**Body-powered left arm for above-elbow amputees**

**Who it is for**
- Adults who have lost the left arm above the elbow and want an arm that works without charging.
- Limb-fitting clubs and small clinics will build 50 a year.

**What the wearer must be able to do**
- Work the hand by shoulder movement alone, with no more than 50 mm of travel.
- Work the empty hand with 25 N or less.
- Get at least 2 N at each fingertip for an effort of 100 N.
- Grip uneven objects without arranging the fingers.
- Keep hold with the shoulder relaxed, and let go with a push of 50 N or less from the sound hand.
- Put the arm on and set its joints with the sound hand alone.

**Movement**
- Elbow: straight to at least 95°, held at steps of 35° or less.
- Upper arm: turns at least 45° inward and 20° outward, and holds.
- Wrist: from thumb-up, at least 80° palm-down and 70° palm-up.

**Loads**
- 1 kg carried in the hooked fingers with the elbow held.
- 25 N pushing any fingertip backward.
- A shoulder pull of 200 N at worst, without damage.

**Fit and size**
- Stump about 70 mm across its end and 75 mm higher up, with 150 mm free below the armpit.
- Elbow axis no more than 100 mm below the end of the stump.
- Elbow axis to fingertips, hand open: 380 to 470 mm.
- No more than 1.2 kg with everything that is worn.

**Use and fitting**
- Daily wear, with sweat and rain, up to 40 °C.
- Shaped and adjusted to the wearer in one visit.

**Maker**
- A small plastics-printing workshop. It cannot print rubbery plastics and has no moulds.

## Design

**What 1 kg does to the arm**

The payload hangs near the knuckles, 110 mm past a wrist that lies 238 mm from the elbow. With the forearm level, 10 N × 348 mm gives 3.5 N m. I allow 0.9 N m for the forearm and hand, so the elbow must hold 4.4 N m. If the wearer leans until the upper arm is level, the payload and the forearm can turn the upper arm with the same 4.4 N m. At the wrist it hangs only 25 mm off the axis, which is 0.25 N m.

**Shoulder closes, rubber opens**

Springs could close the hand and the shoulder open it. A fingertip force of 2 N would then have to be overcome at every opening. At the gearing below that costs about 70 N, against the 25 N allowed. So the shoulder closes the hand and light springs open it. Grip then follows effort, but a separate lock must hold it.

The shoulder could also lift the forearm. That would use travel the hand needs, so the sound hand sets elbow, upper arm and wrist.

**Spending 50 mm of travel**

Two small bars in the palm share the pull. One balances two pairs of fingers, and the other balances that bar against the thumb. Each digit stops on the object by itself while the others go on.

The thumb bar must move 15.5 mm to shut the hand. Pulled directly, it gives each finger cord 100 × 0.68 ÷ 4 = 17 N. A knuckle takes up 12 mm of cord over 75°, a mean lever of 9.2 mm. With a fifth lost to friction and 30 N mm for the return spring, the middle fingertip, 72 mm out, gets 1.3 N. That is too little.

I run the main line round a 10 mm brass sheave in the bar and back to the wrist. This gives 1.9 times the pull and about 2.9 N at that fingertip. Shutting takes 31 mm of wire. Stretch takes 8 mm and settling knots 6 mm, 45 mm in all. A threefold tackle would need 46.5 mm before any stretch, so it loses.

At 200 N the finger bar carries 260 N. Each end takes 130 N at 15 mm, and the 13 × 6 mm section sees about 12 MPa. The thumb's cord carries 122 N and is rated at 600 N.

**Fingers without printed rubber**

Each joint twists a 4.5 × 1.5 mm bar cut from polyurethane sheet. If the bar were also the pivot, every load would stretch it. Hollow 8.4 mm stubs on the tongues therefore carry the load in open seats. The bar returns the joint and keeps the stubs seated.

A tail on each tongue meets a ledge when the hand is open. The little finger's middle joint is worst: 25 N × 28.4 mm ÷ 8.6 mm is 83 N, or 8 MPa on 1.6 × 6.8 mm. The segments are PETG, printed on their sides so that bending runs along the layers.

**Holding the grip on a moving wire**

A toothed cam would cut the 1.5 mm wire. A smooth, hardened stainless jaw presses it into a grooved anvil instead. The jaw's face wedges at 10° and needs a friction of 0.21 to lock. An oily wire has about 0.1, which a 60° vee would raise only to 0.2, and the jaw would slip. A 40° vee gives 0.1 ÷ sin 20° = 0.29. The fingers' pull rolls the jaw tighter.

At 200 N the pinch on an oily wire is about 200 ÷ (0.18 + 0.1) = 710 N, with 0.18 from the wedge and an assumed 0.1 from friction on the anvil. That is too much to leave in printed plastic. Two steel straps tie the jaw's pin to the anvil's, at 710 ÷ 12 mm² = 59 MPa. A thumb sector in the forearm lifts the jaw off. The narrow vee clings to a dry wire, and a bar flush with the forearm, 23 mm from the sector's axis, would take a push of about 75 N. So the bar ends in a bead at 37 mm, which takes 75 × 23 ÷ 37 = 47 N. The price is that it stands 15 mm out of the forearm, where a knock or a tight sleeve can free the grip. So the forearm needs a raised guard beside it, whose shape has to be worked out.

**An elbow that one hand can set**

Friction alone would have to hold 4.4 N m, and the sound hand would fight it at every move. I use a 4 mm steel pin in tapered notches at 0, 30, 60, 90 and 105°. At 27 mm radius it carries 163 N, in double shear. The switch parks itself in the open position. Two O-rings then hold the empty forearm with an estimated 1.3 N m while the hand moves from switch to forearm.

Two printed dowels, clamped to the tongue by an M5 bolt, form the pivot.

**A turntable inside the cuff**

The elbow housing's hub and spigot turn inside the top plate, under the stump. The axis is 56.2 + 30 + 2.2 = 88 mm below the stump's end. Standing the 16 mm spigot below a plate of the same height would make that 104 mm.

A sprung plunger locks the turn at 27° steps. It carries 4.4 N m ÷ 22 mm = 200 N on about 33 mm², or 6 MPa.

The wrist needs no lock. A 38 × 4 mm O-ring, squeezed to 3.6 mm, gives an estimated 1.5 N m. The line runs through the middle of the wrist pin, so turning the hand does not pull it.

**A cuff that bends the right way**

The lace draws four panels against the stump, and their struts bend inward each time. A cuff printed upright in one piece would bend across its layers. I split it into four stays, printed lying and glued with half-laps.

Stays and socket are PLA, which the fitter can warm and form. A latch tightens the lace with one hand, and a screw slider presets it.

**Wire, housing and harness**

The wire runs in a 5 mm Bowden housing from a plate on the neoprene shoulder pad. A collar puts the housing's thrust into a buttress on the rear stay: 200 N × 8.5 mm on a 22 × 12 mm foot is 3 MPa. The housing then bows round the outer cheek with 265 mm free, which leaves length for the elbow and the upper arm's turn. A PTFE liner of 36 mm radius turns the wire along the forearm.

**Fifty a year**

This volume suits printing without moulds. Housings and hand are PETG. Jaw, anvil and straps are cut from stainless plate or sheet, and soft parts from sheet. Springs are coiled and the sheave is turned. Screws, inserts, pins, O-rings, buckles, wire and housing are bought.

**Assembly and repair**

The top plate is bolted to the elbow housing first. The finished forearm slides between the cheeks, followed by dowels, bolt and switch. Cuff, socket and harness come last.

Two screws open the palm and two free the forearm tube. With the tube off, a new wire can be fed in and the sector's pin drawn. Once wire and sector are out, the wire lock lifts out through its window. A screw nipple in the shoulder plate sets the wire's length on the wearer.

**Check against the brief**

The model that follows still lacks four changes, the tubes in the fingertips, the cover over the housing, the thumb bar's guard and more leverage on the jaw, and it can't be released without them.

- Volume: met, with no tooling that 50 a year can't carry.
- Travel: met, 45 mm.
- Empty hand: estimated at 20 N; to be tested.
- Fingertip force: about 2.9 N by calculation; to be tested.
- Uneven objects: met by the two bars.
- Holding and release: an oily wire gets 0.29 where 0.21 is enough, and release from a 100 N grip is estimated at 47 N with a dry wire, against the 50 N allowed. Both are to be tested, and so is how easily a knock on the thumb bar frees the grip. The push grows with the grip, though: locked at 200 N it takes about 94 N, a miss, so the sector must get about twice the leverage on the jaw.
- One-handed use: to be tested with wearers.
- Elbow: met, 0 to 105° in steps of 30° or less.
- Upper arm: met, 54° inward and 27° outward; its lock is to be proof-loaded.
- Wrist: met, 90° palm-down and 80° palm-up; its friction is to be tested.
- 1 kg carried: the elbow's thinnest tooth sees an estimated 6 MPa; to be proof-loaded.
- 25 N backward: 8 MPa at worst on the ledges; the forks' open seats are to be proof-loaded. The push also reaches the locks: 25 N × 425 mm and the forearm's 0.9 N m make 11.5 N m, or about 15 MPa in the elbow's thinnest tooth and 16 MPa on the turntable's plunger. That they bear this isn't shown; their strength has to be worked out, and both proof-loaded at that moment.
- 200 N pull: missed. The lips under the cords in the fingertips are the weak spot, at an estimated 15 MPa against 17 across the layers. That is too close for printed layers, so a steel tube with a rounded rim must line each of these mouths and spread the cord's load; its seat beside the turning tongue and the stress that remains in the lip have to be worked out. The jaw is to be proof-loaded too: its vee pushes the thinner wall, 1.8 mm at the root, aside with up to 710 ÷ 2 ÷ tan 20° = 980 N.
- Stump: met, with a 70.6 mm socket, 76 mm across the pads before lacing, and a cuff that rises 141 mm above the stump's end.
- Stump end to elbow: met, 88 mm.
- Elbow to fingertips: met, about 425 mm.
- Mass: estimated at 0.9 kg, and just over 1.0 kg if the prints come out dense; to be weighed.
- Daily wear: no life is shown yet; cords, hinge bars and locks have to be cycled.
- Sweat and rain: to be tested.
- 40 °C: creep under the lace's pull is to be tested. PLA softens near 60 °C, so the arm can't stay in a hot car. That is the price of forming it warm, and the buyer has yet to be asked whether wearers can keep to it.
- One-visit fitting: to be tested.

The housing stands more than 80 mm out from the arm's midline just above the elbow and will catch on tight sleeves. A cable that bends gently needs this bow, so the point stays open until a cover lets sleeves slide over it. A door handle could also hook behind the bow and pull the wearer over, so a stretch-cloth cover from cuff to forearm must close the gap, and leave the cuff's latch, the elbow switch, the plunger's ring and the thumb sector free. Its cut and its fastening have to be worked out, and its drag on the elbow and the upper arm's turn has to be tested.

design.py (build123d, millimetres) builds the pieces and their assembly, and ends with product, the parts list, where each made piece names the folder of its shop programs. Its other words: bodies: what moves as one, the first standing still; joins: how the copies of a body hold; joints: a tree, each at 0 in the pose drawn; stops: copies that meet at the end of a range; couples: gears, screws, belts and cables; followers: pushed along until they touch; springs: their two ends; cables: drawn only; order: each copy with the way it comes from, and how far; show: about six seconds of the product at work; stands: false if it is held, hung or bolted down; mounted: what a wall, door or bench holds; bends: pressed aside as the other moves; carries: the load of its use; yearly: how many are made in a year; spec: the ratings, loads, sizes and flows of such a product; drives: what moves each axis; tools: tool points with their payload. Part 1 of 4:

FILE: design.py
"""Body-powered above-elbow prosthesis, left arm: harness, laced cuff, locking elbow, turning wrist and a cord-closed hand."""

import math
from functools import cache
from itertools import accumulate, combinations

from build123d import *


# ---------------------------------------------------------------- fits
SLIDE = 0.3  # play a side where printed pieces slide
SNUG = 0.1  # the same in drilled bearings and in the guides of locks
TAPER = 5  # a side, in degrees: a lock's bolt wedges in its notch, and the load can't lift it out
GLUE = 0.1  # gap a side where they are glued
SEAT = 0.1  # play at an end stop
LEAD_IN, DRILL_POINT = 0.6, 118
M3_CLEAR, M4_CLEAR, M5_CLEAR, M6_CLEAR = 3.4, 4.5, 5.5, 6.6
INSERT_D, INSERT_L, INSERT_HOLE = 5, 8, 11  # slim heat-set insert M4: its stated hole is 5, and the knurl that melts into it is not drawn
SUNK_HEAD, SUNK_HEAD_H, SUNK_L = 7.5, 2.2, 12  # countersunk screw DIN 965 M4, with the largest head of that standard
SUNK_RIM = SUNK_HEAD_H - (SUNK_HEAD - 4) / 2
# thread: (across flats, height of the nut, height with the nylon insert)
NUTS = {3: (5.5, 2.4, 4), 5: (8, 4.7, 6.2), 6: (10, 5.2, 7)}
SQUARE_NUT_AF, SQUARE_NUT_T = 5.5, 1.8  # DIN 562 M3

# ---------------------------------------------------------------- skeleton, measured from the elbow axis
ELBOW_HEIGHT = 52
TURNTABLE_Z, TURNTABLE_PLAY = 56, 0.2
SEAM_X = -105
WRIST_X, WRIST_Z = -238, -3
SUPINATION = 28
WRIST_RANGE = (-90 - SUPINATION, 80 - SUPINATION)
ELBOW_RANGE = (-90, 15)
TURN_RANGE = (-54, 27)
CLOSE, STRETCH, RESERVE = 31, 8, 6  # of the wire's stroke: what shuts the hand, what stretches wire and cords in the hardest grip, and what is left for knots that settle
PULL = CLOSE + STRETCH + RESERVE
PULLED = 0.2

# ---------------------------------------------------------------- cuff, measured from its lower edge
CUFF_R, CUFF_BORE_R, CUFF_FLARE = 45, 41, 2.5
STRUT_W, STRUT_IN = 27, CUFF_BORE_R
SCALLOP_Z, SCALLOP_H = 34, 38
LAP_R, LAP_ANGLE = 43.3, 8  # the collar is glued from four quarters, so that the layers run along the struts
RIB_T, RIB_FOOT, RIB_SHOULDER = 1.2, (4, 2), (13, 70)  # the V on each strut: half width and height
CREASE_W, CREASE_WEB = 1.2, 1.6
PANEL_Z, PANEL_H, PANEL_T = 79, 94, 4
PANEL_TOP, PANEL_OUT = PANEL_Z + PANEL_H, STRUT_IN + PANEL_T
WING_W, WING_ANGLE, PANEL_RIB_D = 11, 18, 5
PAD_T, PAD_BEND_R = 3, 6
FRONT, OUTER, REAR, INNER = 0, 90, 180, 270  # the panels, in the order that the lace meets them
LACE_D, LACE_R = 1.5, PANEL_OUT + 2.2
GUIDE_D, GUIDE_BORE, GUIDE_GAP = 7.4, 2.6, 1.1
HELIX_START, HELIX_PITCH, TOP_ROW, BOTTOM_ROW = 156, 21, 168, 83
LACE_RUN = range(-360, 1531, 90)  # where the lace crosses a panel, in degrees round the helix
LATCH_ROW, LAST_ROW = 720, 1440  # the crossings of the front panel that feed the latch and close the bottom
CUFF_SCREW_Z, CUFF_SCREW_ANGLES = 18, (60, 120, 240, 300)
LATCH_R, LATCH_Z, LATCH_W, LATCH_BOSS_W, LATCH_HEAD_R = 54, 94, 21, 8.4, 5
LATCH_EYE_R, LATCH_EYE_Z, LATCH_OPEN, LATCH_SCREW_L, LATCH_SEAT, LATCH_NUT = 50.5, 75, 184, 20, 9.5, 6
LATCH_BELLY = CUFF_R + RIB_T + SEAT - LATCH_R  # lies on the strut when the latch is shut
# the lever below its pivot, from the side and from the front: across, down, and the radius of the corner
LATCH_PROFILE = [(-5, -12), (-6.8, -16.5), (LATCH_BELLY, -20, 3), (LATCH_BELLY, -29, 4), (-5, -34, 10), (-5.5, -50, 10),
                 (0.5, -58, 1.5), (3.5, -55, 1.5), (-1.5, -48, 7), (0.5, -39, 10), (5, -32, 10)]
LATCH_TAB = [(LATCH_W / 2, -28, 8), (5, -40, 8), (7, -52, 8), (5, -59)]
LATCH_SLOT_L, LATCH_SLOT_W = 8, 3
LOOP_HALF, LOOP_GUIDE_L, LOOP_GUIDE_R = 12.5, 4, LACE_R + 1.5
BED_TOP, BED_W, RAIL_Z, BRIDGE_Z, BRIDGE_T = 50.5, 19, 97, 133, 8.5
SLIDER_Z, SLIDER_L, SLIDER_W, SLIDER_H, SLIDER_FOOT = 82, 40, 9.5, 7, 12.5
TENSION_R, TENSION_SCREW_L, TENSION_PITCH = 54, 35, 0.5
TENSION_TRAVEL, COLLAR_Z, SPANNER_W = BRIDGE_Z - SLIDER_Z - SLIDER_L - SEAT, BRIDGE_Z + 5.4, 13
SLIDER_NUT_Z, SLIDER_EYE_Z = 30, 3.5
HOUSING_D, HOUSING_BORE, CAP_FLOOR = 5, 2, 1.5
TIE_HEIGHTS, TIE_W, TIE_T, SADDLE_BAR = (114, 135, 156), 2.5, 1, 2
STOP_Z, STOP_D, STOP_L = 141.5, 9, 4  # the collar by which the housing bears on the cuff
CRADLE_L, CRADLE_W, CRADLE_FOOT = 12, 11, 22  # the buttress above it: 3 MPa between its layers with 200 N on the wire
SADDLE_TOP = LACE_R + GUIDE_D / 2
HOUSING_R = SADDLE_TOP + HOUSING_D / 2 + SEAT
SOCKET_R, SOCKET_WALL, SOCKET_H, SOCKET_KEY_R, SOCKET_KEY_W, SOCKET_KEY_Z = 37.5, 2.2, 42, 40.6, 29, 21
SOCKET_FOOT_AF, SOCKET_FOOT_H, SOCKET_SCREW_Y, SOCKET_SCREW_SUNK = 40, 3, 17.5, 0.5

# ---------------------------------------------------------------- turntable, measured from the cuff's lower edge
PLATE_R, PLATE_H = CUFF_BORE_R - SLIDE, 30
PLATE_WALL, PLATE_FLOOR, PLATE_POCKETS = 2.4, 7, [(-50, 50), (70, 110), (130, 164), (196, 230), (250, 290)]
HUB_R, HUB_H, SPIGOT_BORE, SPIGOT_H = 24, 10, 16, 16
HUB_POCKETS, HUB_POCKET_R = [(-115, -8), (8, 115)], (11, 17.5)  # they lighten the hub behind its notches, and drain into the fork
TURN_NOTCHES, NOSE_W, NOSE_L = (-54, -27, 0, 27), 5, 4
LUG_R, LUG_D, LUG_H = 32, 9, 5
PLUNGER_TRAVEL, PLUNGER_W, PLUNGER_BLOCK_END, PLUNGER_NECK_W, PLUNGER_NECK_Z = 5, 9, 33, 5, 3.5
EYE_X, EYE_Z, EYE_R, EYE_HOLE, EYE_FLARE = -52, 5, 4.9, 5, 1.2  # with the arm turned, the ring swings sideways in this flare and rides over the rising forearm
SPRING_D, SPRING_WIRE, SPRING_COILS, SPRING_FREE, SPRING_FITTED, SPRING_START, SPRING_LUG = 6, 0.6, 7, 17, 12, 25, 3.5
SPRING_Z = HUB_H + SPRING_D / 2 + SLIDE
SPLIT_RING_D = 22  # outer diameter
SPLIT_RING_WIRE = 1.8  # wire width, across the ring
SPLIT_RING_T = 1.3  # thickness of one turn
SPLIT_RING_THICK = 2.64  # thickness of both turns
SPLIT_RING_STEP = 40  # arc over which the wire steps across
RING_LEAN, RING_PULLED, RING_LIFT, RING_SAG = 30, 120, 135, 1
CENTRE_BOLT_Z, CENTRE_BOLT_L, PENNY_D, PENNY_T = 42.4, 40, 25, 1.5

# ---------------------------------------------------------------- elbow
# z, x from, x to, y from, y to, fullness
HOUSING_ROWS = [(-32, -8, 8, -16, 16, 2.6), (-29, -16, 16, -25.5, 25.5, 2.6), (-22, -24.5, 24.5, -33, 33, 2.6), (-12, -30.5, 31.5, -37, 37, 2.6), (0, -34, 36.5, -38.5, 38.5, 2.6),
                (12, -37, 40.5, -40, 40, 2.6), (26, -41, 44, -42, 42, 2.5), (42, -43.5, 45, -44, 44, 2.3), (TURNTABLE_Z, -43.5, 43.5, -43.5, 43.5, 2)]
CHEEK_Y, CHEEK_SLOPE, CHEEK_FOOT, CHEEK_WALL = 36, 7, -31, 6  # the flat of each cheek at the axis, its lean, its lower end
CHEEK_ROOM = [(-17, -8), (18, -8), (25, 9), (28, 30), (28, 60), (-10, 60), (-10, 52), (-26, 36), (-26, 28), (-22, 9)]  # roofed in front, where the plunger slides over it
DRAIN_X, DRAIN_Z, DRAIN_D = 17, -4.5, 3
TONGUE_W, TONGUE_R, TONGUE_RIM = 36, 36.5, (10, 135)  # over this arc the rim has the tongue's full width, and roofs the lock's slot
HEEL_X, HEEL_SLOPE = 38, 11  # the heel's rear face, which meets the fork's roof when the arm is straight
ROOF_KNEE_X, ROOF_FRONT_X, ROOF_FRONT_Z = -14, -35, 52.5
TONGUE_BROW = [(-20, 27), (-43, 39.5)]  # the slope that passes under the roof in full flexion
TROUGH, TROUGH_W = [(-67, 42), (-53, 28, 3), (-20, 28)], 26  # the pull ring slides down into it as the forearm rises
PIVOT_BORE, DOWEL_IN, DOWEL_OUT, PIVOT_BOLT_L = 16.5, 4, 25, 60
BRAKE_BORE, BRAKE_CORD, BRAKE_SQUEEZE, BRAKE_STRETCH, BRAKE_GROOVE = 22, 4, 0.7, 0.4, 5  # two O-rings give about 1.3 N m, and the unlocked forearm weighs 0.9
BRAKE_FLOOR = TONGUE_W / 2 + SLIDE + BRAKE_SQUEEZE - BRAKE_CORD
LOCK_ANGLE, LOCK_R, LOCK_TRAVEL, LOCK_STOPS, LOCK_FLARE = 110, 27, 4.5, (-90, -60, -30, 0, 15), 1.5
LOCK_PIN_D, LOCK_PIN_L, LOCK_PIN_END = 4, 60, 36
SWITCH_W, SWITCH_FROM, SWITCH_TO, SWITCH_Y, SWITCH_H, SWITCH_SCREW_R = 21, LOCK_R - 6, LOCK_R + 18, 31, 9, LOCK_R + 12
SWITCH_HEAD_Y, SWITCH_NUT_Y, SWITCH_SCREW_L, SWITCH_GROOVES = 35, 22, 16, range(LOCK_R - 3, LOCK_R + 7, 3)
SWITCH_RECESS = [(SWITCH_FROM - 1, -11.3, 5.5), (SWITCH_TO + 6.3, -11.3, 5.5), (SWITCH_TO + 6.3, 16, 9), (SWITCH_FROM - 1, 10.5, 5.5)]  # it slides out, and then turns about the pin to park
SWITCH_BOSS_D, SWITCH_BOSS_Y, SWITCH_LUG_L, SWITCH_SPRING_Y, SWITCH_SPRING_Z, SWITCH_PARK = 8, 24.4, 3.5, 27.5, -7.5, 15

# ---------------------------------------------------------------- forearm
# x, y from, y to, z from, z to, fullness
BODY_ROWS = [(SEAM_X, -35.5, 35.5, -36, 35.5, 2.1), (-80, -36.5, 36.5, -37, 37.5, 2.1), (-55, -37, 37, -38, 39, 2.2), (-30, -36, 36, -38.5, 39, 2.2), (-12, -30, 30, -39, 38, 2.4),
             (2, -24, 24, -40.5, 37, 2.8), (15, -22, 22, -42.5, 37, 3), (25, -21, 21, -41, 37, 3), (31, -20, 20, -34, 35, 3), (36, -18.5, 18.5, -19, 28, 3), (40, -14, 14, -5, 18, 3)]
SHOULDER_CUT = [(-52, 45), (-51, 30), (-45.5, 13), (-35.5, -5), (-29, -17), (-19, -29), (-10, -46)]  # where the body ends beside the tongue
BODY_WALL, BODY_CORE = 3, [(-48, 45), (-22, 10, 10), (-17, -17, 12), (17, -17, 12), (45, 2), (45, 45)]  # what stays solid round pivot and notches
RING_GAP = 3.6
TUBE_END_X = WRIST_X + RING_GAP
TUBE_ROWS = [(TUBE_END_X, -22.3, 22.3, -25.3, 19.3, 2), (-225, -22, 22, -25, 18.7, 2), (-205, -23, 23, -26, 20, 2), (-180, -26.5, 26.5, -29, 24.5, 2),
             (-155, -30, 30, -31.5, 29, 2), (-130, -32.5, 32.5, -33.3, 32.2, 2.1), (SEAM_X, -35, 35, -35.4, 35, 2.1)]
TUBE_WALL, END_WALL = 2.4, 12
JOINT_D, JOINT_L, JOINT_KEY_W, JOINT_SCREWS, JOINT_HEAD, JOINT_BOSS_D = 64, 15, 6, (-55, 55), 3.7, 10  # two screws on the inner side
WINDOW_X, WINDOW_W, WINDOW_R, WINDOW_FLOOR, WINDOW_MOUTH = -71.5, 21, 6.5, -1.5, (24, 42, 9.5)
WIRE_D, WIRE_Z, WIRE_HOLE = 1.5, -11, 2.6
WINDOW_SILL, WINDOW_TOP = WIRE_Z - WIRE_D / 2 - SEAT, 22
SCREEN_T, SCREEN_TOP = 1.2, -6.8  # a wall at the back of the sill closes the window before the anvil
CAM_Y, CAM_Z, CAM_R, CAM_HUB_R, CAM_PIN_D, CAM_PIN_L, CAM_PIN_X, CAM_BORE = -12.5, 7, 21, 5, 3, 36, -93, 3.1
CAM_FACE, CAM_THROW, CAM_GROOVES, CAM_RIDGE, CAM_BAR = (-37, 45), 26, (15, 21, 27, 33), 0.8, 16
CAM_BEAD_D, CAM_BEAD_L = 5, 16  # at the end of the thumb bar, so that the thumb presses with the full leverage
CAM_PLAY = 0.4  # on the detent's side; the ball keeps the sector against the other wall
TRIP_X, TRIP_W, TRIP_T, TRIP_R, TRIP_ANGLE, TRIP_HEEL = -65, 5, 3.6, 16.8, 270, 14  # the web by which the sector lifts the jaw: 24 MPa under a thumb's 100 N
DETENT_D, DETENT_L, DETENT_BALL, DETENT_STROKE, DETENT_SLOT = 4, 9, 2.5, 0.8, (0.6, 0.7)  # ball plunger M4 x 9, 4 to 9 N
DETENT_R, DETENT_ANGLE, DETENT_GAP, DIMPLE_D, DETENT_BOSS_D = 11.5, 189, 0.2, 2, 10  # it holds 55 N mm or more, and the jaw's spring gives back 25
DETENT_OUT = DETENT_GAP + DIMPLE_D / 2 - DETENT_BALL / 2 * (math.sqrt(2) - 1)  # how far the ball stands out while it lies in a dimple
NIP_RUN, CLEAT_PIN_D, CLEAT_PIN_L, CLEAT_ROOF, PIN_KEEPER_T = 27, 4, 12, 1.6, 4
JAW_R, JAW_RISE, JAW_T, JAW_Z, JAW_HUB_R, JAW_BORE, JAW_LIFT = 9.5, 10, 5, -12.8, 4.2, 4.1, 26  # the face is an eccentric arc that wedges at 10 degrees
JAW_FACE, JAW_VEE = (-26, 20), 40  # degrees from the nip; the smooth vee raises an oily wire's friction from 0.1 to 0.29, and 0.21 locks the jaw
JAW_TAIL = [(0, -1.5), (5.5, -5.1, 1), (8.2, -5.1, 1), (9, -1.2)]
JAW_SPRING_D, JAW_SPRING_WIRE, JAW_SPRING_COILS, JAW_SPRING_FREE, JAW_SPRING_FITTED, JAW_SPRING_X = 4, 0.3, 7, 12.5, 8.5, 6.7
ANVIL_GROOVE_D, ANVIL_GROOVE, ANVIL_PIN, ANVIL_LAND = 2, 0.3, 4.3, 2.5  # a round groove and its depth, the pin's distance from the wire, and the blunt ends
STRAP_W, STRAP_T, STRAP_PLAY = 8, 1.5, 0.15  # two steel straps tie the jaw's pin to the anvil's
CLEAT_Y, CLEAT_RIB, CLEAT_WALL, CLEAT_LIFT = (-17.6, 8.5), ((-74, -69), (-13.5, -10)), 4, 11
CLEAT_X, CLEAT_Z = (WINDOW_X - WINDOW_W / 2, WINDOW_X + WINDOW_W / 2), (JAW_Z + (JAW_T - CLEAT_PIN_L) / 2, JAW_Z + (JAW_T + CLEAT_PIN_L) / 2 + CLEAT_ROOF)
STRAP_LEVELS = (JAW_Z - STRAP_PLAY - STRAP_T, JAW_Z + JAW_T + STRAP_PLAY)
LINER_D, LINER_BORE, LINER_R, LINER_RUN, LINER_BOSS_Y = 4, 2, 36, 36.5, (-10, 6)
FERRULE_D, FERRULE_L, FERRULE_X, FERRULE_Y, FERRULE_ANGLE, FERRULE_SEAT = 6, 15, -53, -25, 34, 4
FERRULE_CRIMPS, CRIMP_W, CRIMP_DEPTH = (8.5, 11.5), 1.2, 0.2
# The Bowden housing from the last tie round the outer cheek: body, point, heading.
# It bows out to a length of 265, which the full inward turn of the arm takes up
HOUSING_WAY = [("cuff", (50, -30, 110), (-0.19, -0.79, -0.58)), ("upper arm", (35, -76, 62), (-0.29, -0.36, -0.89)),
               ("forearm", (6, -73, 9), (-0.63, 0.4, -0.67)), ("forearm", (-17, -55, -7), (-0.67, 0.69, -0.28))]
COUPLER_RUN, COUPLER_D, COUPLER_L = 48, 5, 10  # from the liner

# ---------------------------------------------------------------- wrist and hand: x toward the fingers, y toward the little finger, z out of the back
FRICTION_BORE, FRICTION_CORD = 38, 4  # O-ring, squeezed by 10%: it holds about 1.5 N m
WRIST_PIN_D, WRIST_PIN_L, WRIST_BORE, WRIST_HEAD_AF, WRIST_HEAD_T, WRIST_FUNNEL = 24, 23, 8, 30, 5, 7
CLIP_X, CLIP_T, CLIP_GROOVE_D, CLIP_W, CLIP_HORN, CLIP_RAMP = 16, 3.6, 20, 34, 11, 0.8
CLIP_ARM_T, CLIP_ARM_ROOT, CLIP_BARB, CLIP_BARB_Z, CLIP_BARB_L, PRY_Z, PRY_W = 1.4, 6, 0.7, -8, 3, -17.5, 6
STOPPER_X, STOPPER_L, STOPPER_W, STOPPER_IN, STOPPER_OUT = 4, 8, 6, 9, 21.5
CATCH_T, CATCH_GAP, CATCH_ROOT, CATCH_BARB, CATCH_Z = 1, 1.5, 10.5, 0.8, -20.3  # the stopper's snap arm
PALM_X, SEAM_GAP, GRIP_POINT = 29, 0.7, (110, 5, -25)
WRIST_ROWS = [(0, -22.6, 22.6, -22.6, 22.6, 2), (8, -24.8, 24.8, -22.6, 22, 2), (15, -27, 26, -22.4, 21.4, 2), (22, -27, 26, -21.4, 20.6, 2), (PALM_X - SEAM_GAP, -27.5, 27, -20.6, 20.4, 2)]
WRIST_SPIGOT, SPIGOT_WALL = (21, 14, 4), 2.4  # half width, half height, length
WRIST_FLOOR, DEAD_END_Y, DEAD_END_Z, DEAD_END_R = 24.6, 8.5, 1.5, 3.2  # the main line's end is tied round a rounded bar in this floor
# Each ring of the palm runs from the thumb's side over the four knuckle ridges and back across the ball of the hand.
PALM_RINGS = [
    (PALM_X, [(-28, 0), (-25, 9), (-18, 15.5), (-11, 19), (-3, 20.5), (4, 20.5), (11, 19), (18, 15.5), (24, 10), (27.5, 1), (24.5, -9), (15, -17), (2, -20.5), (-9, -19.5), (-18, -15.5), (-25, -9)]),
    (38, [(-32, -2), (-28, 8), (-19, 15.5), (-11, 19), (-2, 21), (5, 20.5), (13, 19), (20, 16), (27, 10), (31, 1), (27, -11), (16, -19), (2, -21), (-10, -22), (-21, -19), (-29, -12)]),
    (50, [(-42, -4), (-33, 8), (-20, 17), (-10, 20), (-1, 22), (8, 21), (16, 20), (24, 16.5), (31, 11), (37, 1), (33, -12), (20, -20), (3, -20), (-13, -24), (-27, -24), (-39, -16)]),
    (62, [(-52, -6), (-39, 7), (-21, 18), (-9, 20.5), (1, 22.5), (10, 21), (19, 20.5), (28, 16.5), (35, 12), (43, 1), (39, -11), (24, -18), (4, -17), (-16, -23), (-33, -27), (-48, -19)]),
    (74, [(-55, -8), (-41, 6), (-21, 19), (-9, 20), (2, 23), (12, 20.5), (22, 21), (31, 16), (39, 12.5), (48, 1), (44, -10), (27, -15), (5, -13.5), (-17, -18), (-35, -23), (-51, -20)]),
    (81, [(-52, -6), (-39, 7), (-20, 19.5), (-8, 19.5), (2, 23), (13, 20), (23, 21), (32, 15.5), (41, 13), (50, 1), (46, -9), (28, -13), (6, -12), (-15, -14), (-33, -17), (-48, -15)]),
    (88, [(-41, 1), (-34, 11), (-19, 20.5), (-8, 19), (3, 23), (13, 19.5), (24, 21), (33, 15), (42, 13), (51, 2), (47, -8), (29, -11.5), (8, -11), (-11, -11), (-26, -10), (-37, -6)]),
    (97, [(-35, 4), (-30, 14), (-19, 21.5), (-8, 18), (3, 22), (13, 18), (24, 21), (34, 14), (43, 12), (51, 3), (47, -6), (30, -8), (10, -8), (-8, -8), (-22, -7), (-32, -3)]),
    (108, [(-29, 8), (-27, 16), (-18.5, 20), (-8, 16), (3, 20), (13, 16), (24, 19.5), (34, 14), (44, 10), (51.5, 3), (47, -5), (30, -4), (10, -3), (-7, -3), (-19, -2), (-27, 1)]),
    (120, [(-28, 8), (-26, 14), (-18.5, 17), (-8, 13), (3, 17), (13, 13), (24, 16), (34, 12), (45, 8), (52, 2), (47, -5), (30, -4), (10, -3), (-7, -3), (-19, -2), (-26, 1)])]
ROOM_END = 81
ROOM_ROWS = [(36, -23, 23, -15.5, 15.5, 2.2), (50, -28, 32, -17, 18, 2.3), (64, -28, 38, -13.5, 18, 2.5), (ROOM_END, -26, 40.5, -9, 15.5, 3)]
COVER_Z, COVER_OUTLINE = -4, [(40, -21), (40, 60), (89.5, 60), (92.8, 33), (97.6, 30), (97.6, -21)]
COVER_SCREWS, COVER_HEAD_Z = [(89, -7), (89, 29)], -9.8
CORD_D, LINE_D, CORD_HOLE, CORD_GROOVE = 0.8, 1.2, 2.4, 2.6  # braided UHMWPE: 600 N to the digits, 1300 N in the main line
MOUTH_RISE, RAISED_MOUTHS = 0.8, ("Index", "Middle", "Ring", "Little")  # in these tips the channel starts higher, and leaves a full lip under the cord
PALM_MOUTH_RISE = 1.2  # the same where the little finger's channel leaves the palm, close over the cover's bed
CORD_ENTRIES = {"Index": (ROOM_END, -9.5, 2), "Middle": (ROOM_END, -0.5, 2), "Ring": (ROOM_END, 20.5, 2), "Little": (ROOM_END, 29.5, 2), "Thumb": (72, -26, 2)}
BAR_W, BAR_END_W, BAR_T, BAR_Z, BAR_HOLE, BAR_ROUND = 13, 10, 6, 2, 3, 2.5  # with 200 N on the wire: 12 MPa of bending, and 32 under a finger's cord
BAR_X, BAR_Y, BAR_SPAN, BAR_TRAVEL = 70.5, 10, 30, 19  # the bar between the two finger cords
LINK_L, LEVER_SPAN, LEVER_MAIN, LEVER_TILT, LEVER_T = 14, 25, 8, 22, 10  # the bar between fingers and thumb is strung askew, so that it swings clear of the other
SHEAVE_D, SHEAVE_T, SHEAVE_ROOT, SHEAVE_GROOVE, SHEAVE_PIN_D, SHEAVE_BORE, SHEAVE_SEAT = 10, 3, 7.6, 1.5, 4, 4.05, 3.97  # for the main line, in the thumb bar
HINGE_W, HINGE_T, HINGE_NOSE = 4.5, 1.5, 0.8
SLOT_W, SLOT_T, SLOT_FLARE, HINGE_WEB, HINGE_RELIEF = HINGE_W + GLUE, HINGE_T + GLUE, 0.3, 2, 5.2  # glue is wicked into the cheeks from both ends
HINGE_PRELOAD = 23  # twisted this far at the open stop; in a fist the shear is 43% at the knuckles, 47% at the middle joints and up to 53% in the little finger
PINCH_PRELOADS = {"Index": (30, 30), "Thumb": (38, HINGE_PRELOAD)}  # at knuckle and middle joint: the thumb leads and the index finger lags, so that their pads meet
HINGE_SHORT, HINGE_LITTLE, HINGE_LONG, HINGE_KNUCKLE = 18.4, 15.8, 21.5, 63.5  # each has its full width through both cheeks
# the side from which a digit's bars go in, and how far from the middle of the knuckle and of the middle joint they end flush on that side
HINGE_ENTRIES = {"Index": (-1, 10.6, 8.8), "Middle": (-1, None, 8.8), "Ring": (-1, None, 8.8), "Little": (1, 8.4, 7.5), "Thumb": (1, 10.8, 8.8)}
TRUNNION_D, TRUNNION_L, TRUNNION_PLAY = 8.4, 1.5, 0.15  # hollow stubs on each tongue carry the load, and the bar only twists
KNUCKLE_R, KNUCKLE_TAIL, KNUCKLE_TONGUE = 10, 3.5, 10
MIDDLE_R, MIDDLE_TAIL, MIDDLE_TONGUE = 8.7, 2.3, 8
JOINT_GAP, LEDGE_ANGLE, LEDGE_PLAY = 0.4, 178, 0.5
THUMB_LEDGES, THUMB_TOOTH, THUMB_LIPS = (188, 207), 20, (0.5, 0.7)  # each of the thumb's tails is a tooth between two ledges, which end its swing both ways
LIP_POINT, LIP_SWEEP, LIP_LAND = 0.93, 0.25, 1  # the palm ends in a point over each knuckle; the first two are shares of the joint's radius
FORK_SPLIT = 34.8  # where the three long fingers' forks end and the little finger's begins
GRIP_L, GRIP_W, GRIP_T, GRIP_SUNK = 11, 7.5, 1.5, 1.2
POST_D, POST_ROOM, POST_H = 3.4, 6.2, 3.2  # under each pad, for the eye that is spliced in the cord
PAD_LEAN, PAD_DEPTH = 35, 4.6  # the index finger's pad leans toward its tip, to face the thumb's
NAIL_L, NAIL_W, NAIL_DEPTH = 11, 9.5, 0.5
FINGER_FULLNESS = 2.4
# share of the length, distance past it, half width, underside, back
BASE_ROWS = [(0, -15, 9, -8, 9.8), (0, 0, 9.8, -9.5, 10.2), (0.55, 0, 9, -8.7, 8.8), (1, 0, 9, -8.3, 8.9), (1, 12.5, 8.4, -8.3, 6)]
# share of the length, half width, half height, share of the curl
TIP_ROWS = [(0, 8.9, 8.4, 0), (0.28, 8.2, 7.6, 0), (0.5, 8.3, 7.7, 0.1), (0.66, 7.7, 7.1, 0.43), (0.8, 7.5, 6.9, 0.74), (0.9, 6.6, 6, 0.94), (0.965, 4.6, 4.1, 1.05), (1, 1.2, 1.1, 1.1)]
# at: first joint; turn: splay, pitch and roll there; bend: both joints as the hand stands; swing: their ranges;
# base, tip: lengths of the segments; curl: how far the fingertip drops; girth: size against the index finger
DIGITS = {
    "Index": dict(at=(108, -18.5, 10), turn=(0, 0, 0), bend=(12, 40), swing=(75, 65), base=31, tip=37, curl=7, girth=1),
    "Middle": dict(at=(108, 2.3, 10), turn=(0, 0, 0), bend=(21, 25), swing=(75, 65), base=38, tip=44, curl=8, girth=1),
    "Ring": dict(at=(108, 23.1, 10), turn=(0, 0, 0), bend=(22, 14), swing=(75, 65), base=35, tip=45, curl=6, girth=1),
    "Little": dict(at=(101, 43, 3), turn=(7, 0, 0), bend=(12, 20), swing=(75, 65), base=27, tip=36, curl=5, girth=0.85),
    "Thumb": dict(at=(75, -39, -19), turn=(14, 54, 163), bend=(0, 0), swing=(27, 36), base=30, tip=34, curl=-3, girth=1)}
FULL_DIGITS = [name for name in DIGITS if name != "Little"]
PINCH = (20, 20)  # with nothing in the hand, the index finger's joints swing this far and its pad meets the thumb's
SLOT_REACH = {"Index": 13, "Middle": 13, "Ring": 13, "Little": 16, "Thumb": 13}  # of the knuckle's slot, to either side
THUMB_DRIFT = [(0, -11, 0), (-3, -25, 0)]  # the thumb's slot runs on as a hole for glue and a drift
THUMB_CORD_TURN = (0, 3, 0)  # the thumb's cord turns toward the room as it leaves the tongue
THUMB_WINDOW, THUMB_WINDOW_SIZE, THUMB_WINDOW_LEAN = (78.5, -52, -1), (1.9, 5), 23  # a slot in the ball of the thumb, through which a hook draws the cord along its channel
LITTLE_BALL_ROWS = [(-14, -4, 4, -4, 4, 2), (-5, -8, 8, -6.5, 7.5, 2.4), (2, -8.5, 8.5, -7, 8, 2.6), (9, -8.3, 8.3, -7, 8, 2.6)]
THUMB_BALL_ROWS = [(-17, -4, 4, -4, 4, 2), (-10, -10, 10, -9.5, 9.5, 2.2), (-1, -11, 11, -11, 11, 2.4), (12, -10, 10, -10, 10, 2.4)]

# ---------------------------------------------------------------- harness, laid flat, measured from the anchor plate's mouth; z toward its face
HARNESS_AT, ANCHOR_LEAN = (54, 15.5, 312), 4
NEOPRENE_T, FOLD_R, LOOP_R, EASE_R = 3, 3.5, 16, 40
BINDING, HOOK_T, HOOK_L, HOOK_W = 5, 1, 36, 30  # both faces of the neoprene are loop plush, which the hook tapes grip anywhere
HOOK_TAPES = [(-89.5, 80, 24, 0), (-122, 69.5, 16.5, -NEOPRENE_T - HOOK_T)]  # x, y, lean and level at the ends of cross strap and chest strap
FOLD = ((35.5, 65.5), (-97.5, 126.5))  # the pad folds over the shoulder here
CHEST_LOOP, CHEST_SLOPE = ((-397.5, 26), (-386, -23.5)), 8.5
CROSS_LOOP, CROSS_SLOPE = ((-328, -35), (-299.5, -77)), 7
# outlines: x, y and the radius of the corner
PAD_FRONT = [FOLD[0], FOLD[1], (-122, 98, 60), (-194, 71, 300), (-320, 34, 400), *CHEST_LOOP, (-352, -14, 120), (-279, -5, 400), (-200, 10, 300), (-96, 47, 60), (-45, 51, 26), (-32, 10, 60), (-31, -7), (26, -7)]
PAD_BACK = [FOLD[1], (-136, 88, 5), (-115, 48, 5), (-49, 56, 24), (-36, -4), (21, -4), FOLD[0]]
CHEST_RETURN = [(-230, 12, 300), (-92, 55, 4), (-108, 98, 4), (-300, 36, 300)]
CROSS_FRONT = [*CROSS_LOOP, (-266, -48, 100), (-196, -16, 200), (-40, 83, 25), (-68, 127, 25), (-195, 42, 300), (-304, -15, 80)]
CROSS_RETURN = [(-190, -4, 300), (-88, 58, 4), (-112, 97, 4), (-290, -14, 120)]
WEBBING_W, WEBBING_T, KEEPER_LAPS = 50, 1.5, (9, 28)
BUCKLE_W, BUCKLE_H, BUCKLE_BAR, BUCKLE_ROLL = 58, 19, 2.8, 5.6
BUCKLES = [(-2, -8.5, -NEOPRENE_T / 2), (-9, -5.5, -2 * FOLD_R - 1.5 * NEOPRENE_T)]  # the bar of each
TAB_AT, TAB_L = (0, -28), 60
PATCH_T, PATCH_OUTLINE = 1.5, [(-27, 0.5, 2), (23, 0.5, 2), (20, 76, 20), (2, 97, 12), (-19, 100, 8), (-31, 82, 12)]
ANCHOR_W, ANCHOR_L, ANCHOR_T, RIDGE_W, RIDGE_H, RIDGE_END = 32, 96, 2, 19, 10.5, 90
SLEEVE_D, SLEEVE_L, SLEEVE_START, NIPPLE_D, NIPPLE_L, NIPPLE_Y, GRUB_L = 8, 12, 14, 6, 8, 76, 6
WIRE_TAIL = 99  # the wire runs out at the plate's top, and its end is sealed with glue
WIRE_LEVEL = SLEEVE_D / 2 + SLIDE
STITCH_PITCH, STITCH_HOLE, STITCH_INSET, THREAD_D = 5, 1.6, 3, 0.8
PLATE_STITCHES, PATCH_STITCHES, CROWN_STITCHES = 8, 2, (25, 51, 129, 155)  # running stitches a side, and the holes round the plate's top
WHIP_STITCHES, WHIP_PITCH = 14, 3.2  # over the patch's edges, below its running stitches


# ================================================================ shared shapes
BASE = (Align.CENTER, Align.CENTER, Align.MIN)
UP, DOWN, OUT, IN = (0, 0, 1), (0, 0, -1), (0, -1, 0), (0, 1, 0)


def sin(angle):
    return math.sin(math.radians(angle))


def cos(angle):
    return math.cos(math.radians(angle))


def tan(angle):
    return math.tan(math.radians(angle))


def polar(radius, angle):
    return Vector(radius * cos(angle), radius * sin(angle))


def spot(frame, *point):
    return (frame * Pos(*point)).position


def way(frame, *direction):
    return (spot(frame, *direction) - frame.position).normalized()


def rod(start, end, d):
    start, end = Vector(start), Vector(end)
    return Solid.make_cylinder(d / 2, (end - start).length, Plane(start, z_dir=end - start))


def block(x, y, z):
    """A box between the given limits along each axis."""
    return Solid.make_box(x[1] - x[0], y[1] - y[0], z[1] - z[0], Plane((x[0], y[0], z[0])))


def outline(corners):
    """A flat shape through corners (x, y), which are rounded where a radius follows."""
    with BuildSketch() as shape:
        with BuildLine():
            Polyline(*[tuple(c)[:2] for c in corners], close=True)
        make_face()
        for corner in corners:
            if isinstance(corner, tuple) and len(corner) > 2:
                fillet(shape.vertices().sort_by_distance((*corner[:2], 0))[0], corner[2])
    face = shape.sketch.face()
    return face if face.normal_at().Z > 0 else -face


def fan(radius, start, end):
    with BuildSketch() as shape:
        with BuildLine():
            arc = CenterArc((0, 0), radius, start, end - start)
            Polyline(arc @ 1, (0, 0), arc @ 0)
        make_face()
    return shape.sketch


def swept(radius, start, end, reach=45):
    """All that a limb of this radius covers while it swings about the origin."""
    with BuildSketch() as shape:
        with BuildLine():
            arc = CenterArc((0, 0), radius, end + 90, 180 - (end - start))
            Polyline(arc @ 1, arc @ 1 + polar(reach, start), polar(1.3 * reach, (start + end) / 2), arc @ 0 + polar(reach, end), arc @ 0)
        make_face()
    return shape.sketch


def slab(shape, plane, start, end):
    """A flat shape, set on a plane and drawn out between two heights above it."""
    return [Solid.extrude(plane.offset(start) * face, plane.z_dir * (end - start)) for face in shape.faces()]


def faired(rows, count):
    """Rows of sizes at even steps, on curves that pass through the given rows and never overshoot them."""
    steps = [math.hypot(b[0] - a[0], max(abs(v - u) for u, v in zip(a[1:], b[1:]))) for a, b in zip(rows, rows[1:])]
    rates = [[(v - u) / h for u, v in zip(a, b)] for a, b, h in zip(rows, rows[1:], steps)]
    slopes = [rates[0], *([2 * p * q / (p + q) if p * q > 0 else 0 for p, q in zip(a, b)] for a, b in zip(rates, rates[1:])), rates[-1]]
    starts, out = [0, *accumulate(steps)], []
    for i in range(count):
        run = i * starts[-1] / (count - 1)
        k = max(n for n in range(len(steps)) if starts[n] <= run)
        t, h = (run - starts[k]) / steps[k], steps[k]
        out.append([(1 + 2 * t) * (1 - t) ** 2 * a + t * (1 - t) ** 2 * h * p + t * t * (3 - 2 * t) * b + t * t * (t - 1) * h * q for a, b, p, q in zip(rows[k], rows[k + 1], slopes[k], slopes[k + 1])])
    return out


def skin(rings, plane=Plane.YZ, count=14):
    """A smooth solid through closed rings of points, each at its height above the plane."""
    sections = []
    for height, *sizes in faired([[h, *(v for point in ring for v in point)] for h, ring in rings], count):
        points = [plane.from_local_coords((u, v, height)) for u, v in zip(sizes[::2], sizes[1::2])]
        sections.append(Wire([Edge.make_spline(points, periodic=True, parameters=list(range(len(points) + 1)))]))
    return Solid.make_loft(sections)


def sculpted(rows, plane=Plane.YZ, count=14, wall=0):
    """A skin through ovals: height, limits across, limits up, and fullness (2 is an ellipse). With a wall: the room inside."""
    rings = []
    for height, u0, u1, v0, v1, full in rows:
        turns = [(k + 0.5) * 22.5 for k in range(16)]
        unit = [polar((abs(cos(a)) ** full + abs(sin(a)) ** full) ** (-1 / full), a) for a in turns]
        rings.append((height, [((u0 + u1) / 2 + p.X * ((u1 - u0) / 2 - wall), (v0 + v1) / 2 + p.Y * ((v1 - v0) / 2 - wall)) for p in unit]))
    return skin(rings, plane, count)


def hexagon(across_flats, rotation=0):
    with BuildSketch() as shape:
        RegularPolygon(across_flats / 2, 6, major_radius=False, rotation=rotation)
    return shape.sketch


def countersink(frame, depth, mouth=SUNK_HEAD + 0.4):
    """Room for an M4 countersunk screw whose head's top lies at the frame's origin."""
    with BuildPart() as room:
        with BuildSketch(Plane.XZ):
            head, shank = SUNK_HEAD / 2, M4_CLEAR / 2
            Polygon((0, -depth), (shank, -depth), (shank, shank - head - SUNK_RIM), (mouth / 2, mouth / 2 - head - SUNK_RIM), (mouth / 2, 8), (0, 8), align=None)
        revolve(axis=Axis.Z)
    return room.part.moved(frame)


# ================================================================ cuff: in a panel's frame x points outward and y the way that the lace runs
def panel_frame(angle):
    return Rot(0, 0, 180 + angle)


def panel_line(radius):
    """Wing tip, crease, crease and wing tip of a panel, at this distance from the cuff's axis."""
    out = radius - PANEL_OUT
    crease = Vector(radius, STRUT_W / 2 + out * tan(WING_ANGLE / 2))
    tip = Vector(PANEL_OUT, STRUT_W / 2) + polar(WING_W, 90 + WING_ANGLE) + polar(out, WING_ANGLE)
    return [Vector(tip.X, -tip.Y), Vector(crease.X, -crease.Y), crease, tip]


def lace_height(turn):
    """The lace runs level round the top, down a helix, and level round the bottom."""
    return max(BOTTOM_ROW, min(TOP_ROW, HELIX_START - HELIX_PITCH * turn / 360))


def lace_guides(turn):
    """The ends of the three guides at one crossing of a panel: wing, middle, wing."""
    points = [p + (0, 0, lace_height(turn + math.degrees(math.atan2(p.Y, p.X)))) for p in panel_line(LACE_R)]
    runs = [(b - a).normalized() for a, b in zip(points, points[1:])]
    gap = 5.5 if turn == LATCH_ROW else GUIDE_GAP
    return [(points[0] + runs[0] * 0.3, points[1] - runs[0] * gap), (points[1] + runs[1] * GUIDE_GAP, points[2] - runs[1] * GUIDE_GAP), (points[2] + runs[2] * gap, points[3] - runs[2] * 0.3)]


def loop_guides():
    """The two guides from which the lace turns down to the latch."""
    z = lace_height(LATCH_ROW)
    return [tuple(Vector(LOOP_GUIDE_R, side * y, z) for y in (LOOP_HALF + LOOP_GUIDE_L, LOOP_HALF)) for side in (-1, 1)]


def guide_boss(start, end):
    run = (end - start).normalized()
    with BuildPart() as boss:
        with BuildSketch(Plane(start, x_dir=Vector(1, 0, 0) - run * run.X, z_dir=run)):
            Circle(GUIDE_D / 2)
            Rectangle(GUIDE_D / 2 + 0.5 + max(0, start.X - LACE_R), GUIDE_D, align=(Align.MAX, Align.CENTER))
        extrude(amount=(end - start).length)
    return boss.part


def latch_mount():
    with BuildPart() as mount:
        with BuildSketch(Plane.XZ):
            r = LATCH_HEAD_R - 0.4
            with Locations((LATCH_R, LATCH_Z)):
                Circle(r)
                Rectangle(LATCH_R - PANEL_OUT + 1, 2 * r, align=(Align.MAX, Align.CENTER))
                Circle(M3_CLEAR / 2, mode=Mode.SUBTRACT)
        extrude(amount=LATCH_BOSS_W / 2, both=True)
    return mount.part


def slider_section(play=0):
    """The slider seen from above: a bar on a dovetail foot."""
    side = [(BED_TOP, SLIDER_FOOT / 2 + play), (BED_TOP + 1.3, SLIDER_FOOT / 2 + play), (BED_TOP + 2.8, SLIDER_W / 2 + play), (BED_TOP + SLIDE + SLIDER_H + play, SLIDER_W / 2 + play)]
    side[0] = (BED_TOP + SLIDE - play, side[0][1])
    return outline([*side, *((x, -y) for x, y in reversed(side))])

def tensioner_bed():
    """A bed over the lace rows, two rails for the slider, and the bridge that carries the screw."""
    half, top = BED_W / 2, BRIDGE_Z + BRIDGE_T
    with BuildPart() as bed:
        with BuildSketch(Plane.YZ.offset(PANEL_OUT - 1)):
            add(outline([(-half + 4, BOTTOM_ROW + 2), (half - 4, BOTTOM_ROW + 2), (half + 0.5, RAIL_Z - 2, 8), (half + 0.5, top + 1), (3, top + 5, 2), (-3, top + 5, 2), (-half - 0.5, top + 1)]))
        extrude(amount=BED_TOP - PANEL_OUT + 1)
        with BuildSketch(Plane.XZ):
            Polygon((BED_TOP, RAIL_Z), (TENSION_R + 0.5, RAIL_Z + 4), (TENSION_R + 0.5, top), (BED_TOP, top), align=None)
        extrude(amount=half, both=True)
        with BuildSketch(Plane.XY.offset(BRIDGE_Z)):
            add(outline([(BED_TOP, -half), (TENSION_R + 0.5, -half), (TENSION_R + 4.8, -4.5, 3), (TENSION_R + 4.8, 4.5, 3), (TENSION_R + 0.5, half), (BED_TOP, half)]))
        extrude(amount=BRIDGE_T)
        add(slab(slider_section(SLIDE), Plane.XY, RAIL_Z - 1, BRIDGE_Z), mode=Mode.SUBTRACT)
        add(rod((TENSION_R, 0, BRIDGE_Z), (TENSION_R, 0, top), M3_CLEAR), mode=Mode.SUBTRACT)
        window = (COLLAR_Z - NUTS[3][2] - 0.2, COLLAR_Z + 0.2)  # a locknut keeps the screw from lifting, and a spanner holds it here while the screw is run in
        add(block((BED_TOP, BED_TOP + 10), (-SPANNER_W / 2, SPANNER_W / 2), window), mode=Mode.SUBTRACT)
    return bed.part


def cuff_panel(angle):
    guides, bores = [], []
    for turn in LACE_RUN:
        if turn % 360 != angle:
            continue
        left, middle, right = lace_guides(turn)
        guides += [left, right]
        bores += [left, right]
        if angle == OUTER and BOTTOM_ROW < middle[0].Z < BRIDGE_Z:  # under the tensioner's bed
            run = (middle[1] - middle[0]).normalized()
            guides += [(middle[0], middle[0] + run * 4), (middle[1] - run * 4, middle[1])]
            bores.append(middle)
        elif angle == FRONT and LATCH_ROW < turn < LAST_ROW:  # through the root of the latch mount
            bores.append(middle)
        elif turn not in (LATCH_ROW, LAST_ROW, LACE_RUN[-1]):
            guides.append(middle)
            bores.append(middle)
    if angle == FRONT:
        guides += loop_guides()
        bores += loop_guides()
    with BuildPart() as panel:
        add(slab(outline([*panel_line(PANEL_OUT), *reversed(panel_line(STRUT_IN))]), Plane.XY, PANEL_Z, PANEL_TOP))
        with BuildSketch(Plane.XY.offset(PANEL_Z)):  # warmed, the wings fold to the stump at these grooves
            for crease, side in zip(panel_line(PANEL_OUT)[1:3], (-1, 1)):
                with Locations(crease):
                    SlotOverall(2 * (PANEL_T - CREASE_WEB), CREASE_W, rotation=side * WING_ANGLE / 2)
        extrude(amount=PANEL_H, mode=Mode.SUBTRACT)
        add([guide_boss(a, b) for a, b in guides])
        if angle == FRONT:
            add(latch_mount())
        if angle == OUTER:
            add(tensioner_bed())
            add(rod((PANEL_OUT, 0, BRIDGE_Z + BRIDGE_T + 4), (PANEL_OUT, 0, TOP_ROW), PANEL_RIB_D))
        if angle == REAR:  # saddles for the ties that hold the Bowden housing
            add([block((PANEL_OUT, SADDLE_TOP), (-HOUSING_D / 2, HOUSING_D / 2), (z - 4.5, z + 4.5)) for z in TIE_HEIGHTS])
            side = [(PANEL_OUT - 1, CRADLE_FOOT / 2), (PANEL_OUT, CRADLE_FOOT / 2), (SADDLE_TOP, CRADLE_W / 2), (HOUSING_R, CRADLE_W / 2)]  # takes the housing's thrust
            add(slab(outline([*side, *((x, -y) for x, y in reversed(side))]), Plane.XY, STOP_Z, STOP_Z + CRADLE_L))
            add(rod((HOUSING_R, 0, STOP_Z), (HOUSING_R, 0, STOP_Z + CRADLE_L), HOUSING_D + SEAT), mode=Mode.SUBTRACT)
            add(rod((HOUSING_R, 0, STOP_Z - STOP_L - SLIDE), (HOUSING_R, 0, STOP_Z), STOP_D + 2 * SLIDE), mode=Mode.SUBTRACT)
            slot = (SADDLE_TOP - SADDLE_BAR - TIE_T - 1, SADDLE_TOP - SADDLE_BAR)
            add([block(slot, (-HOUSING_D, HOUSING_D), (z - TIE_W / 2 - 0.5, z + TIE_W / 2 + 0.5)) for z in TIE_HEIGHTS], mode=Mode.SUBTRACT)
        add([rod(a - (b - a).normalized() * 0.4, b + (b - a).normalized() * 0.4, GUIDE_BORE) for a, b in bores], mode=Mode.SUBTRACT)
    return panel.part


def cuff_screw_frame(angle):
    return Rot(0, 0, angle) * Pos(CUFF_R + 0.3, 0, CUFF_SCREW_Z) * Rot(0, 90, 0)


def socket_screw_frame(side):
    return Pos(0, side * SOCKET_SCREW_Y, SOCKET_WALL - SOCKET_SCREW_SUNK)


@cache
def cuff_collar():
    """A collar that flares between four flat struts."""
    with BuildPart() as cuff:
        Cone(CUFF_R + 0.1, CUFF_R + CUFF_FLARE, PANEL_Z, align=BASE)
        Box(2 * CUFF_R, 2 * CUFF_R, PANEL_Z, align=BASE, mode=Mode.INTERSECT)
        with BuildPart(mode=Mode.SUBTRACT):
            with BuildSketch(Plane.XZ):
                Polygon((0, 0), (CUFF_BORE_R + LEAD_IN, 0), (CUFF_BORE_R, LEAD_IN), (CUFF_BORE_R, PLATE_H + 1), (STRUT_IN + CUFF_FLARE, PANEL_Z), (0, PANEL_Z), align=None)
            revolve(axis=Axis.Z)
            Box(2 * STRUT_IN + SEAT, 2 * STRUT_IN + SEAT, PANEL_Z, align=BASE, mode=Mode.INTERSECT)
        half = (CUFF_R - STRUT_W / 2) * cos(45)
        for diagonal in (45, 135):
            with BuildSketch(Plane.XZ.rotated((0, 0, diagonal))):
                with Locations((0, SCALLOP_Z + SCALLOP_H)):
                    Ellipse(half, SCALLOP_H)
                    Rectangle(2 * half, SCALLOP_H, align=(Align.CENTER, Align.MIN))
            extrude(amount=2 * CUFF_R, both=True, mode=Mode.SUBTRACT)
    return cuff.part


def make_stay(angle):
    """A quarter of the collar with its ribbed strut and laced panel. The side stays take the screws, and lap over the other two."""
    over, short, long = angle in (OUTER, INNER), 45 - LAP_ANGLE - 0.1, 45 + LAP_ANGLE
    with BuildPart() as stay:
        with BuildSketch():
            add(fan(2 * CUFF_R if over else LAP_R - GLUE, -long, long))
            if over:
                Circle(LAP_R, mode=Mode.SUBTRACT)
            add(fan(2 * CUFF_R, -short, short))
        extrude(amount=PANEL_Z)
        add(cuff_collar(), mode=Mode.INTERSECT)
        add(cuff_panel(angle))
        with BuildSketch(Plane.YZ.offset(CUFF_R)):
            side = [RIB_FOOT, RIB_SHOULDER, (RIB_SHOULDER[0] - CREASE_W / 2, BOTTOM_ROW - GUIDE_BORE / 2)]
            add(outline([*side, *((-y, z) for y, z in reversed(side))]))
        extrude(amount=RIB_T, taper=45)
        if angle == FRONT:
            half = PLUNGER_NECK_W / 2 + 1
            add(block((CUFF_BORE_R - 5, CUFF_R + 5), (-half, half), (0, HUB_H + 1)), mode=Mode.SUBTRACT)
        add([countersink(cuff_screw_frame(a - angle), SUNK_L) for a in CUFF_SCREW_ANGLES if abs(a - angle) < 45], mode=Mode.SUBTRACT)
    return stay.part


@cache
def make_front_stay():
    return make_stay(FRONT)


@cache
def make_outer_stay():
    return make_stay(OUTER)


@cache
def make_rear_stay():
    return make_stay(REAR)


@cache
def make_inner_stay():
    return make_stay(INNER)


@cache
def make_panel_pad():
    outer, inner = panel_line(STRUT_IN), panel_line(STRUT_IN - PAD_T)
    with BuildPart() as pad:
        with BuildSketch():
            add(outline([outer[0], *((p.X, p.Y, PAD_BEND_R + PAD_T) for p in outer[1:3]), outer[3], inner[3], *((p.X, p.Y, PAD_BEND_R) for p in inner[2:0:-1]), inner[0]]))
        extrude(amount=PANEL_H)
    return pad.part


@cache
def make_socket():
    """The cup for the end of the stump. Its raised fields fill the gaps between the struts."""
    foot = SOCKET_FOOT_AF / 2 + 4
    with BuildPart() as socket:
        with BuildSketch(Plane.XY.offset(SOCKET_KEY_Z)):
            Circle(SOCKET_KEY_R)
        extrude(amount=SOCKET_H - SOCKET_KEY_Z)
        chamfer(socket.edges().sort_by(Axis.Z)[0], SOCKET_KEY_R - SOCKET_R + 0.5)
        with BuildSketch():
            for diagonal in (45, 135):
                Rectangle(3 * SOCKET_R, SOCKET_KEY_W, rotation=diagonal)
        extrude(amount=SOCKET_H, mode=Mode.INTERSECT)
        with BuildSketch(Plane.XZ):
            add(outline([(0, 0), (foot, 0), (SOCKET_R, SOCKET_R - foot, 16), (SOCKET_R, SOCKET_H - 1), (0, SOCKET_H - 1)]))
        revolve(axis=Axis.Z)
        with BuildSketch(Plane.XZ):
            r = SOCKET_R - SOCKET_WALL
            add(outline([(0, SOCKET_WALL), (foot - 1, SOCKET_WALL, 14), (r, r - foot + 1 + SOCKET_WALL, 13.5), (r, SOCKET_H - 3), (r + 1.5, SOCKET_H), (0, SOCKET_H)]))
        revolve(axis=Axis.Z, mode=Mode.SUBTRACT)
        add(slab(hexagon(SOCKET_FOOT_AF, 30), Plane.XY, -SOCKET_FOOT_H, 0))  # keys it to the top plate, and two screws hold it down
        add([countersink(socket_screw_frame(side), SUNK_L, 2 * SUNK_HEAD) for side in (-1, 1)], mode=Mode.SUBTRACT)
    return socket.part


@cache
def make_latch_lever():
    """Draws a loop of the lace down. The lace ends up behind the pivot, so that its own pull keeps the lever shut."""
    r = LATCH_HEAD_R
    with BuildPart() as lever:
        with BuildSketch(Plane.XZ):
            Circle(r)
            add(outline([(r, 0), (-r, 0), *LATCH_PROFILE]))
            with Locations((LATCH_EYE_R - LATCH_R, LATCH_EYE_Z - LATCH_Z + (LACE_D - LATCH_SLOT_L) / 2 + SEAT)):
                SlotOverall(LATCH_SLOT_L, LATCH_SLOT_W, rotation=90, mode=Mode.SUBTRACT)
            Circle(M3_CLEAR / 2, mode=Mode.SUBTRACT)
        extrude(amount=LATCH_W / 2, both=True)
        with BuildSketch(Plane.YZ):  # it narrows to a thumb tab
            side = [(LATCH_W / 2, 2 * r), *LATCH_TAB]
            add(outline([*side, *((-p[0], *p[1:]) for p in reversed(side))]))
        extrude(amount=20, both=True, mode=Mode.INTERSECT)
        half = LATCH_BOSS_W / 2 + SLIDE
        add(block((-10, 10), (-half, half), (-r - 1.5, r)), mode=Mode.SUBTRACT)
        add(rod((0, LATCH_SEAT, 0), (0, LATCH_W, 0), 6.2), mode=Mode.SUBTRACT)
        add(slab(hexagon(NUTS[3][0] + 0.2), Plane.XZ, LATCH_NUT, LATCH_W), mode=Mode.SUBTRACT)
    return lever.part


@cache
def make_tension_slider():
    flats, height, _ = NUTS[3]
    with BuildPart() as slider:
        add(slab(slider_section(), Plane.XY, 0, SLIDER_L))
        add(rod((TENSION_R, 0, SLIDER_EYE_Z + 3.5), (TENSION_R, 0, SLIDER_L), M3_CLEAR), mode=Mode.SUBTRACT)
        add(block((BED_TOP, BED_TOP + 10), (-flats / 2 - 0.15, flats / 2 + 0.15), (SLIDER_NUT_Z - 0.2, SLIDER_NUT_Z + height)), mode=Mode.SUBTRACT)
        add(rod((TENSION_R, -SLIDER_W, SLIDER_EYE_Z), (TENSION_R, SLIDER_W, SLIDER_EYE_Z), GUIDE_BORE + 0.6), mode=Mode.SUBTRACT)
    return slider.part


# ================================================================ turntable
def tapered(width, at, start, end):
    """A lock's notch from start to end along x. It has this width at x = at, and widens with x."""
    side = [(x, width / 2 + 0.02 + (x - at) * tan(TAPER)) for x in (start, end)]
    return outline([*side, *((x, -y) for x, y in reversed(side))])


def notch_frame(turn):
    """The side of the housing that faces the plunger when the arm is turned this far."""
    return Rot(0, 0, 180 - turn)


@cache
def make_top_plate():
    """Screwed into the cuff. It turns on the housing's hub and carries the plunger"""
    recess, ceiling, bed = PENNY_D / 2 + 0.5, HUB_H + 0.2, PLATE_H - SOCKET_FOOT_H
    with BuildPart() as plate:
        with BuildSketch(Plane.XZ):
            hub, spigot = HUB_R + SLIDE, SPIGOT_BORE / 2
            Polygon((hub + LEAD_IN, 0), (PLATE_R, 0), (PLATE_R, PLATE_H - 1), (PLATE_R - 1, PLATE_H), (recess, PLATE_H), (recess, SPIGOT_H), (spigot, SPIGOT_H),
                    (spigot, ceiling + LEAD_IN), (spigot + LEAD_IN, ceiling), (hub, ceiling), (hub, LEAD_IN), align=None)
        revolve(axis=Axis.Z)
        add(slab(hexagon(SOCKET_FOOT_AF + 2 * SLIDE, 30), Plane.XY, bed, PLATE_H), mode=Mode.SUBTRACT)
        add([rod((0, side * SOCKET_SCREW_Y, bed - INSERT_HOLE), (0, side * SOCKET_SCREW_Y, bed), INSERT_D) for side in (-1, 1)], mode=Mode.SUBTRACT)
        for floor, inner in ((PLATE_FLOOR, HUB_R + PLATE_WALL + 1), (ceiling + PLATE_WALL, HUB_R + 1)):  # stepped pockets between the inserts and the plunger
            with BuildSketch(Plane.XY.offset(floor)):
                for start, end in PLATE_POCKETS:
                    add(fan(PLATE_R - PLATE_WALL, start, end))
                Circle(inner, mode=Mode.SUBTRACT)
                fillet(vertices(), 2)
            extrude(amount=PLATE_H, mode=Mode.SUBTRACT)
        with BuildSketch():  # the housing's lug runs in this arc
            with BuildLine():
                arc = CenterArc((0, 0), LUG_R, TURN_RANGE[0] + 0.4, TURN_RANGE[1] - TURN_RANGE[0] - 0.8)
            SlotArc(arc, LUG_D + 2 * SLIDE)
        extrude(amount=LUG_H + SLIDE, mode=Mode.SUBTRACT)
        wide, narrow, spring = PLUNGER_W / 2 + SNUG, PLUNGER_NECK_W / 2 + SLIDE, SPRING_D / 2 + SLIDE
        add(block((-PLUNGER_BLOCK_END - PLUNGER_TRAVEL - SEAT, 1 - HUB_R), (-wide, wide), (0, ceiling)), mode=Mode.SUBTRACT)
        add(block((-CUFF_R, -HUB_R), (-narrow, narrow), (0, ceiling)), mode=Mode.SUBTRACT)
        add(block((-SPRING_START - SPRING_FITTED, SPRING_LUG + SLIDE - SPRING_START), (-spring, spring), (0, SPRING_Z + spring)), mode=Mode.SUBTRACT)
        add([rod(spot(panel_frame(a), PLATE_R - INSERT_HOLE, 0, CUFF_SCREW_Z), spot(panel_frame(a), CUFF_R, 0, CUFF_SCREW_Z), INSERT_D) for a in CUFF_SCREW_ANGLES], mode=Mode.SUBTRACT)
    return plate.part
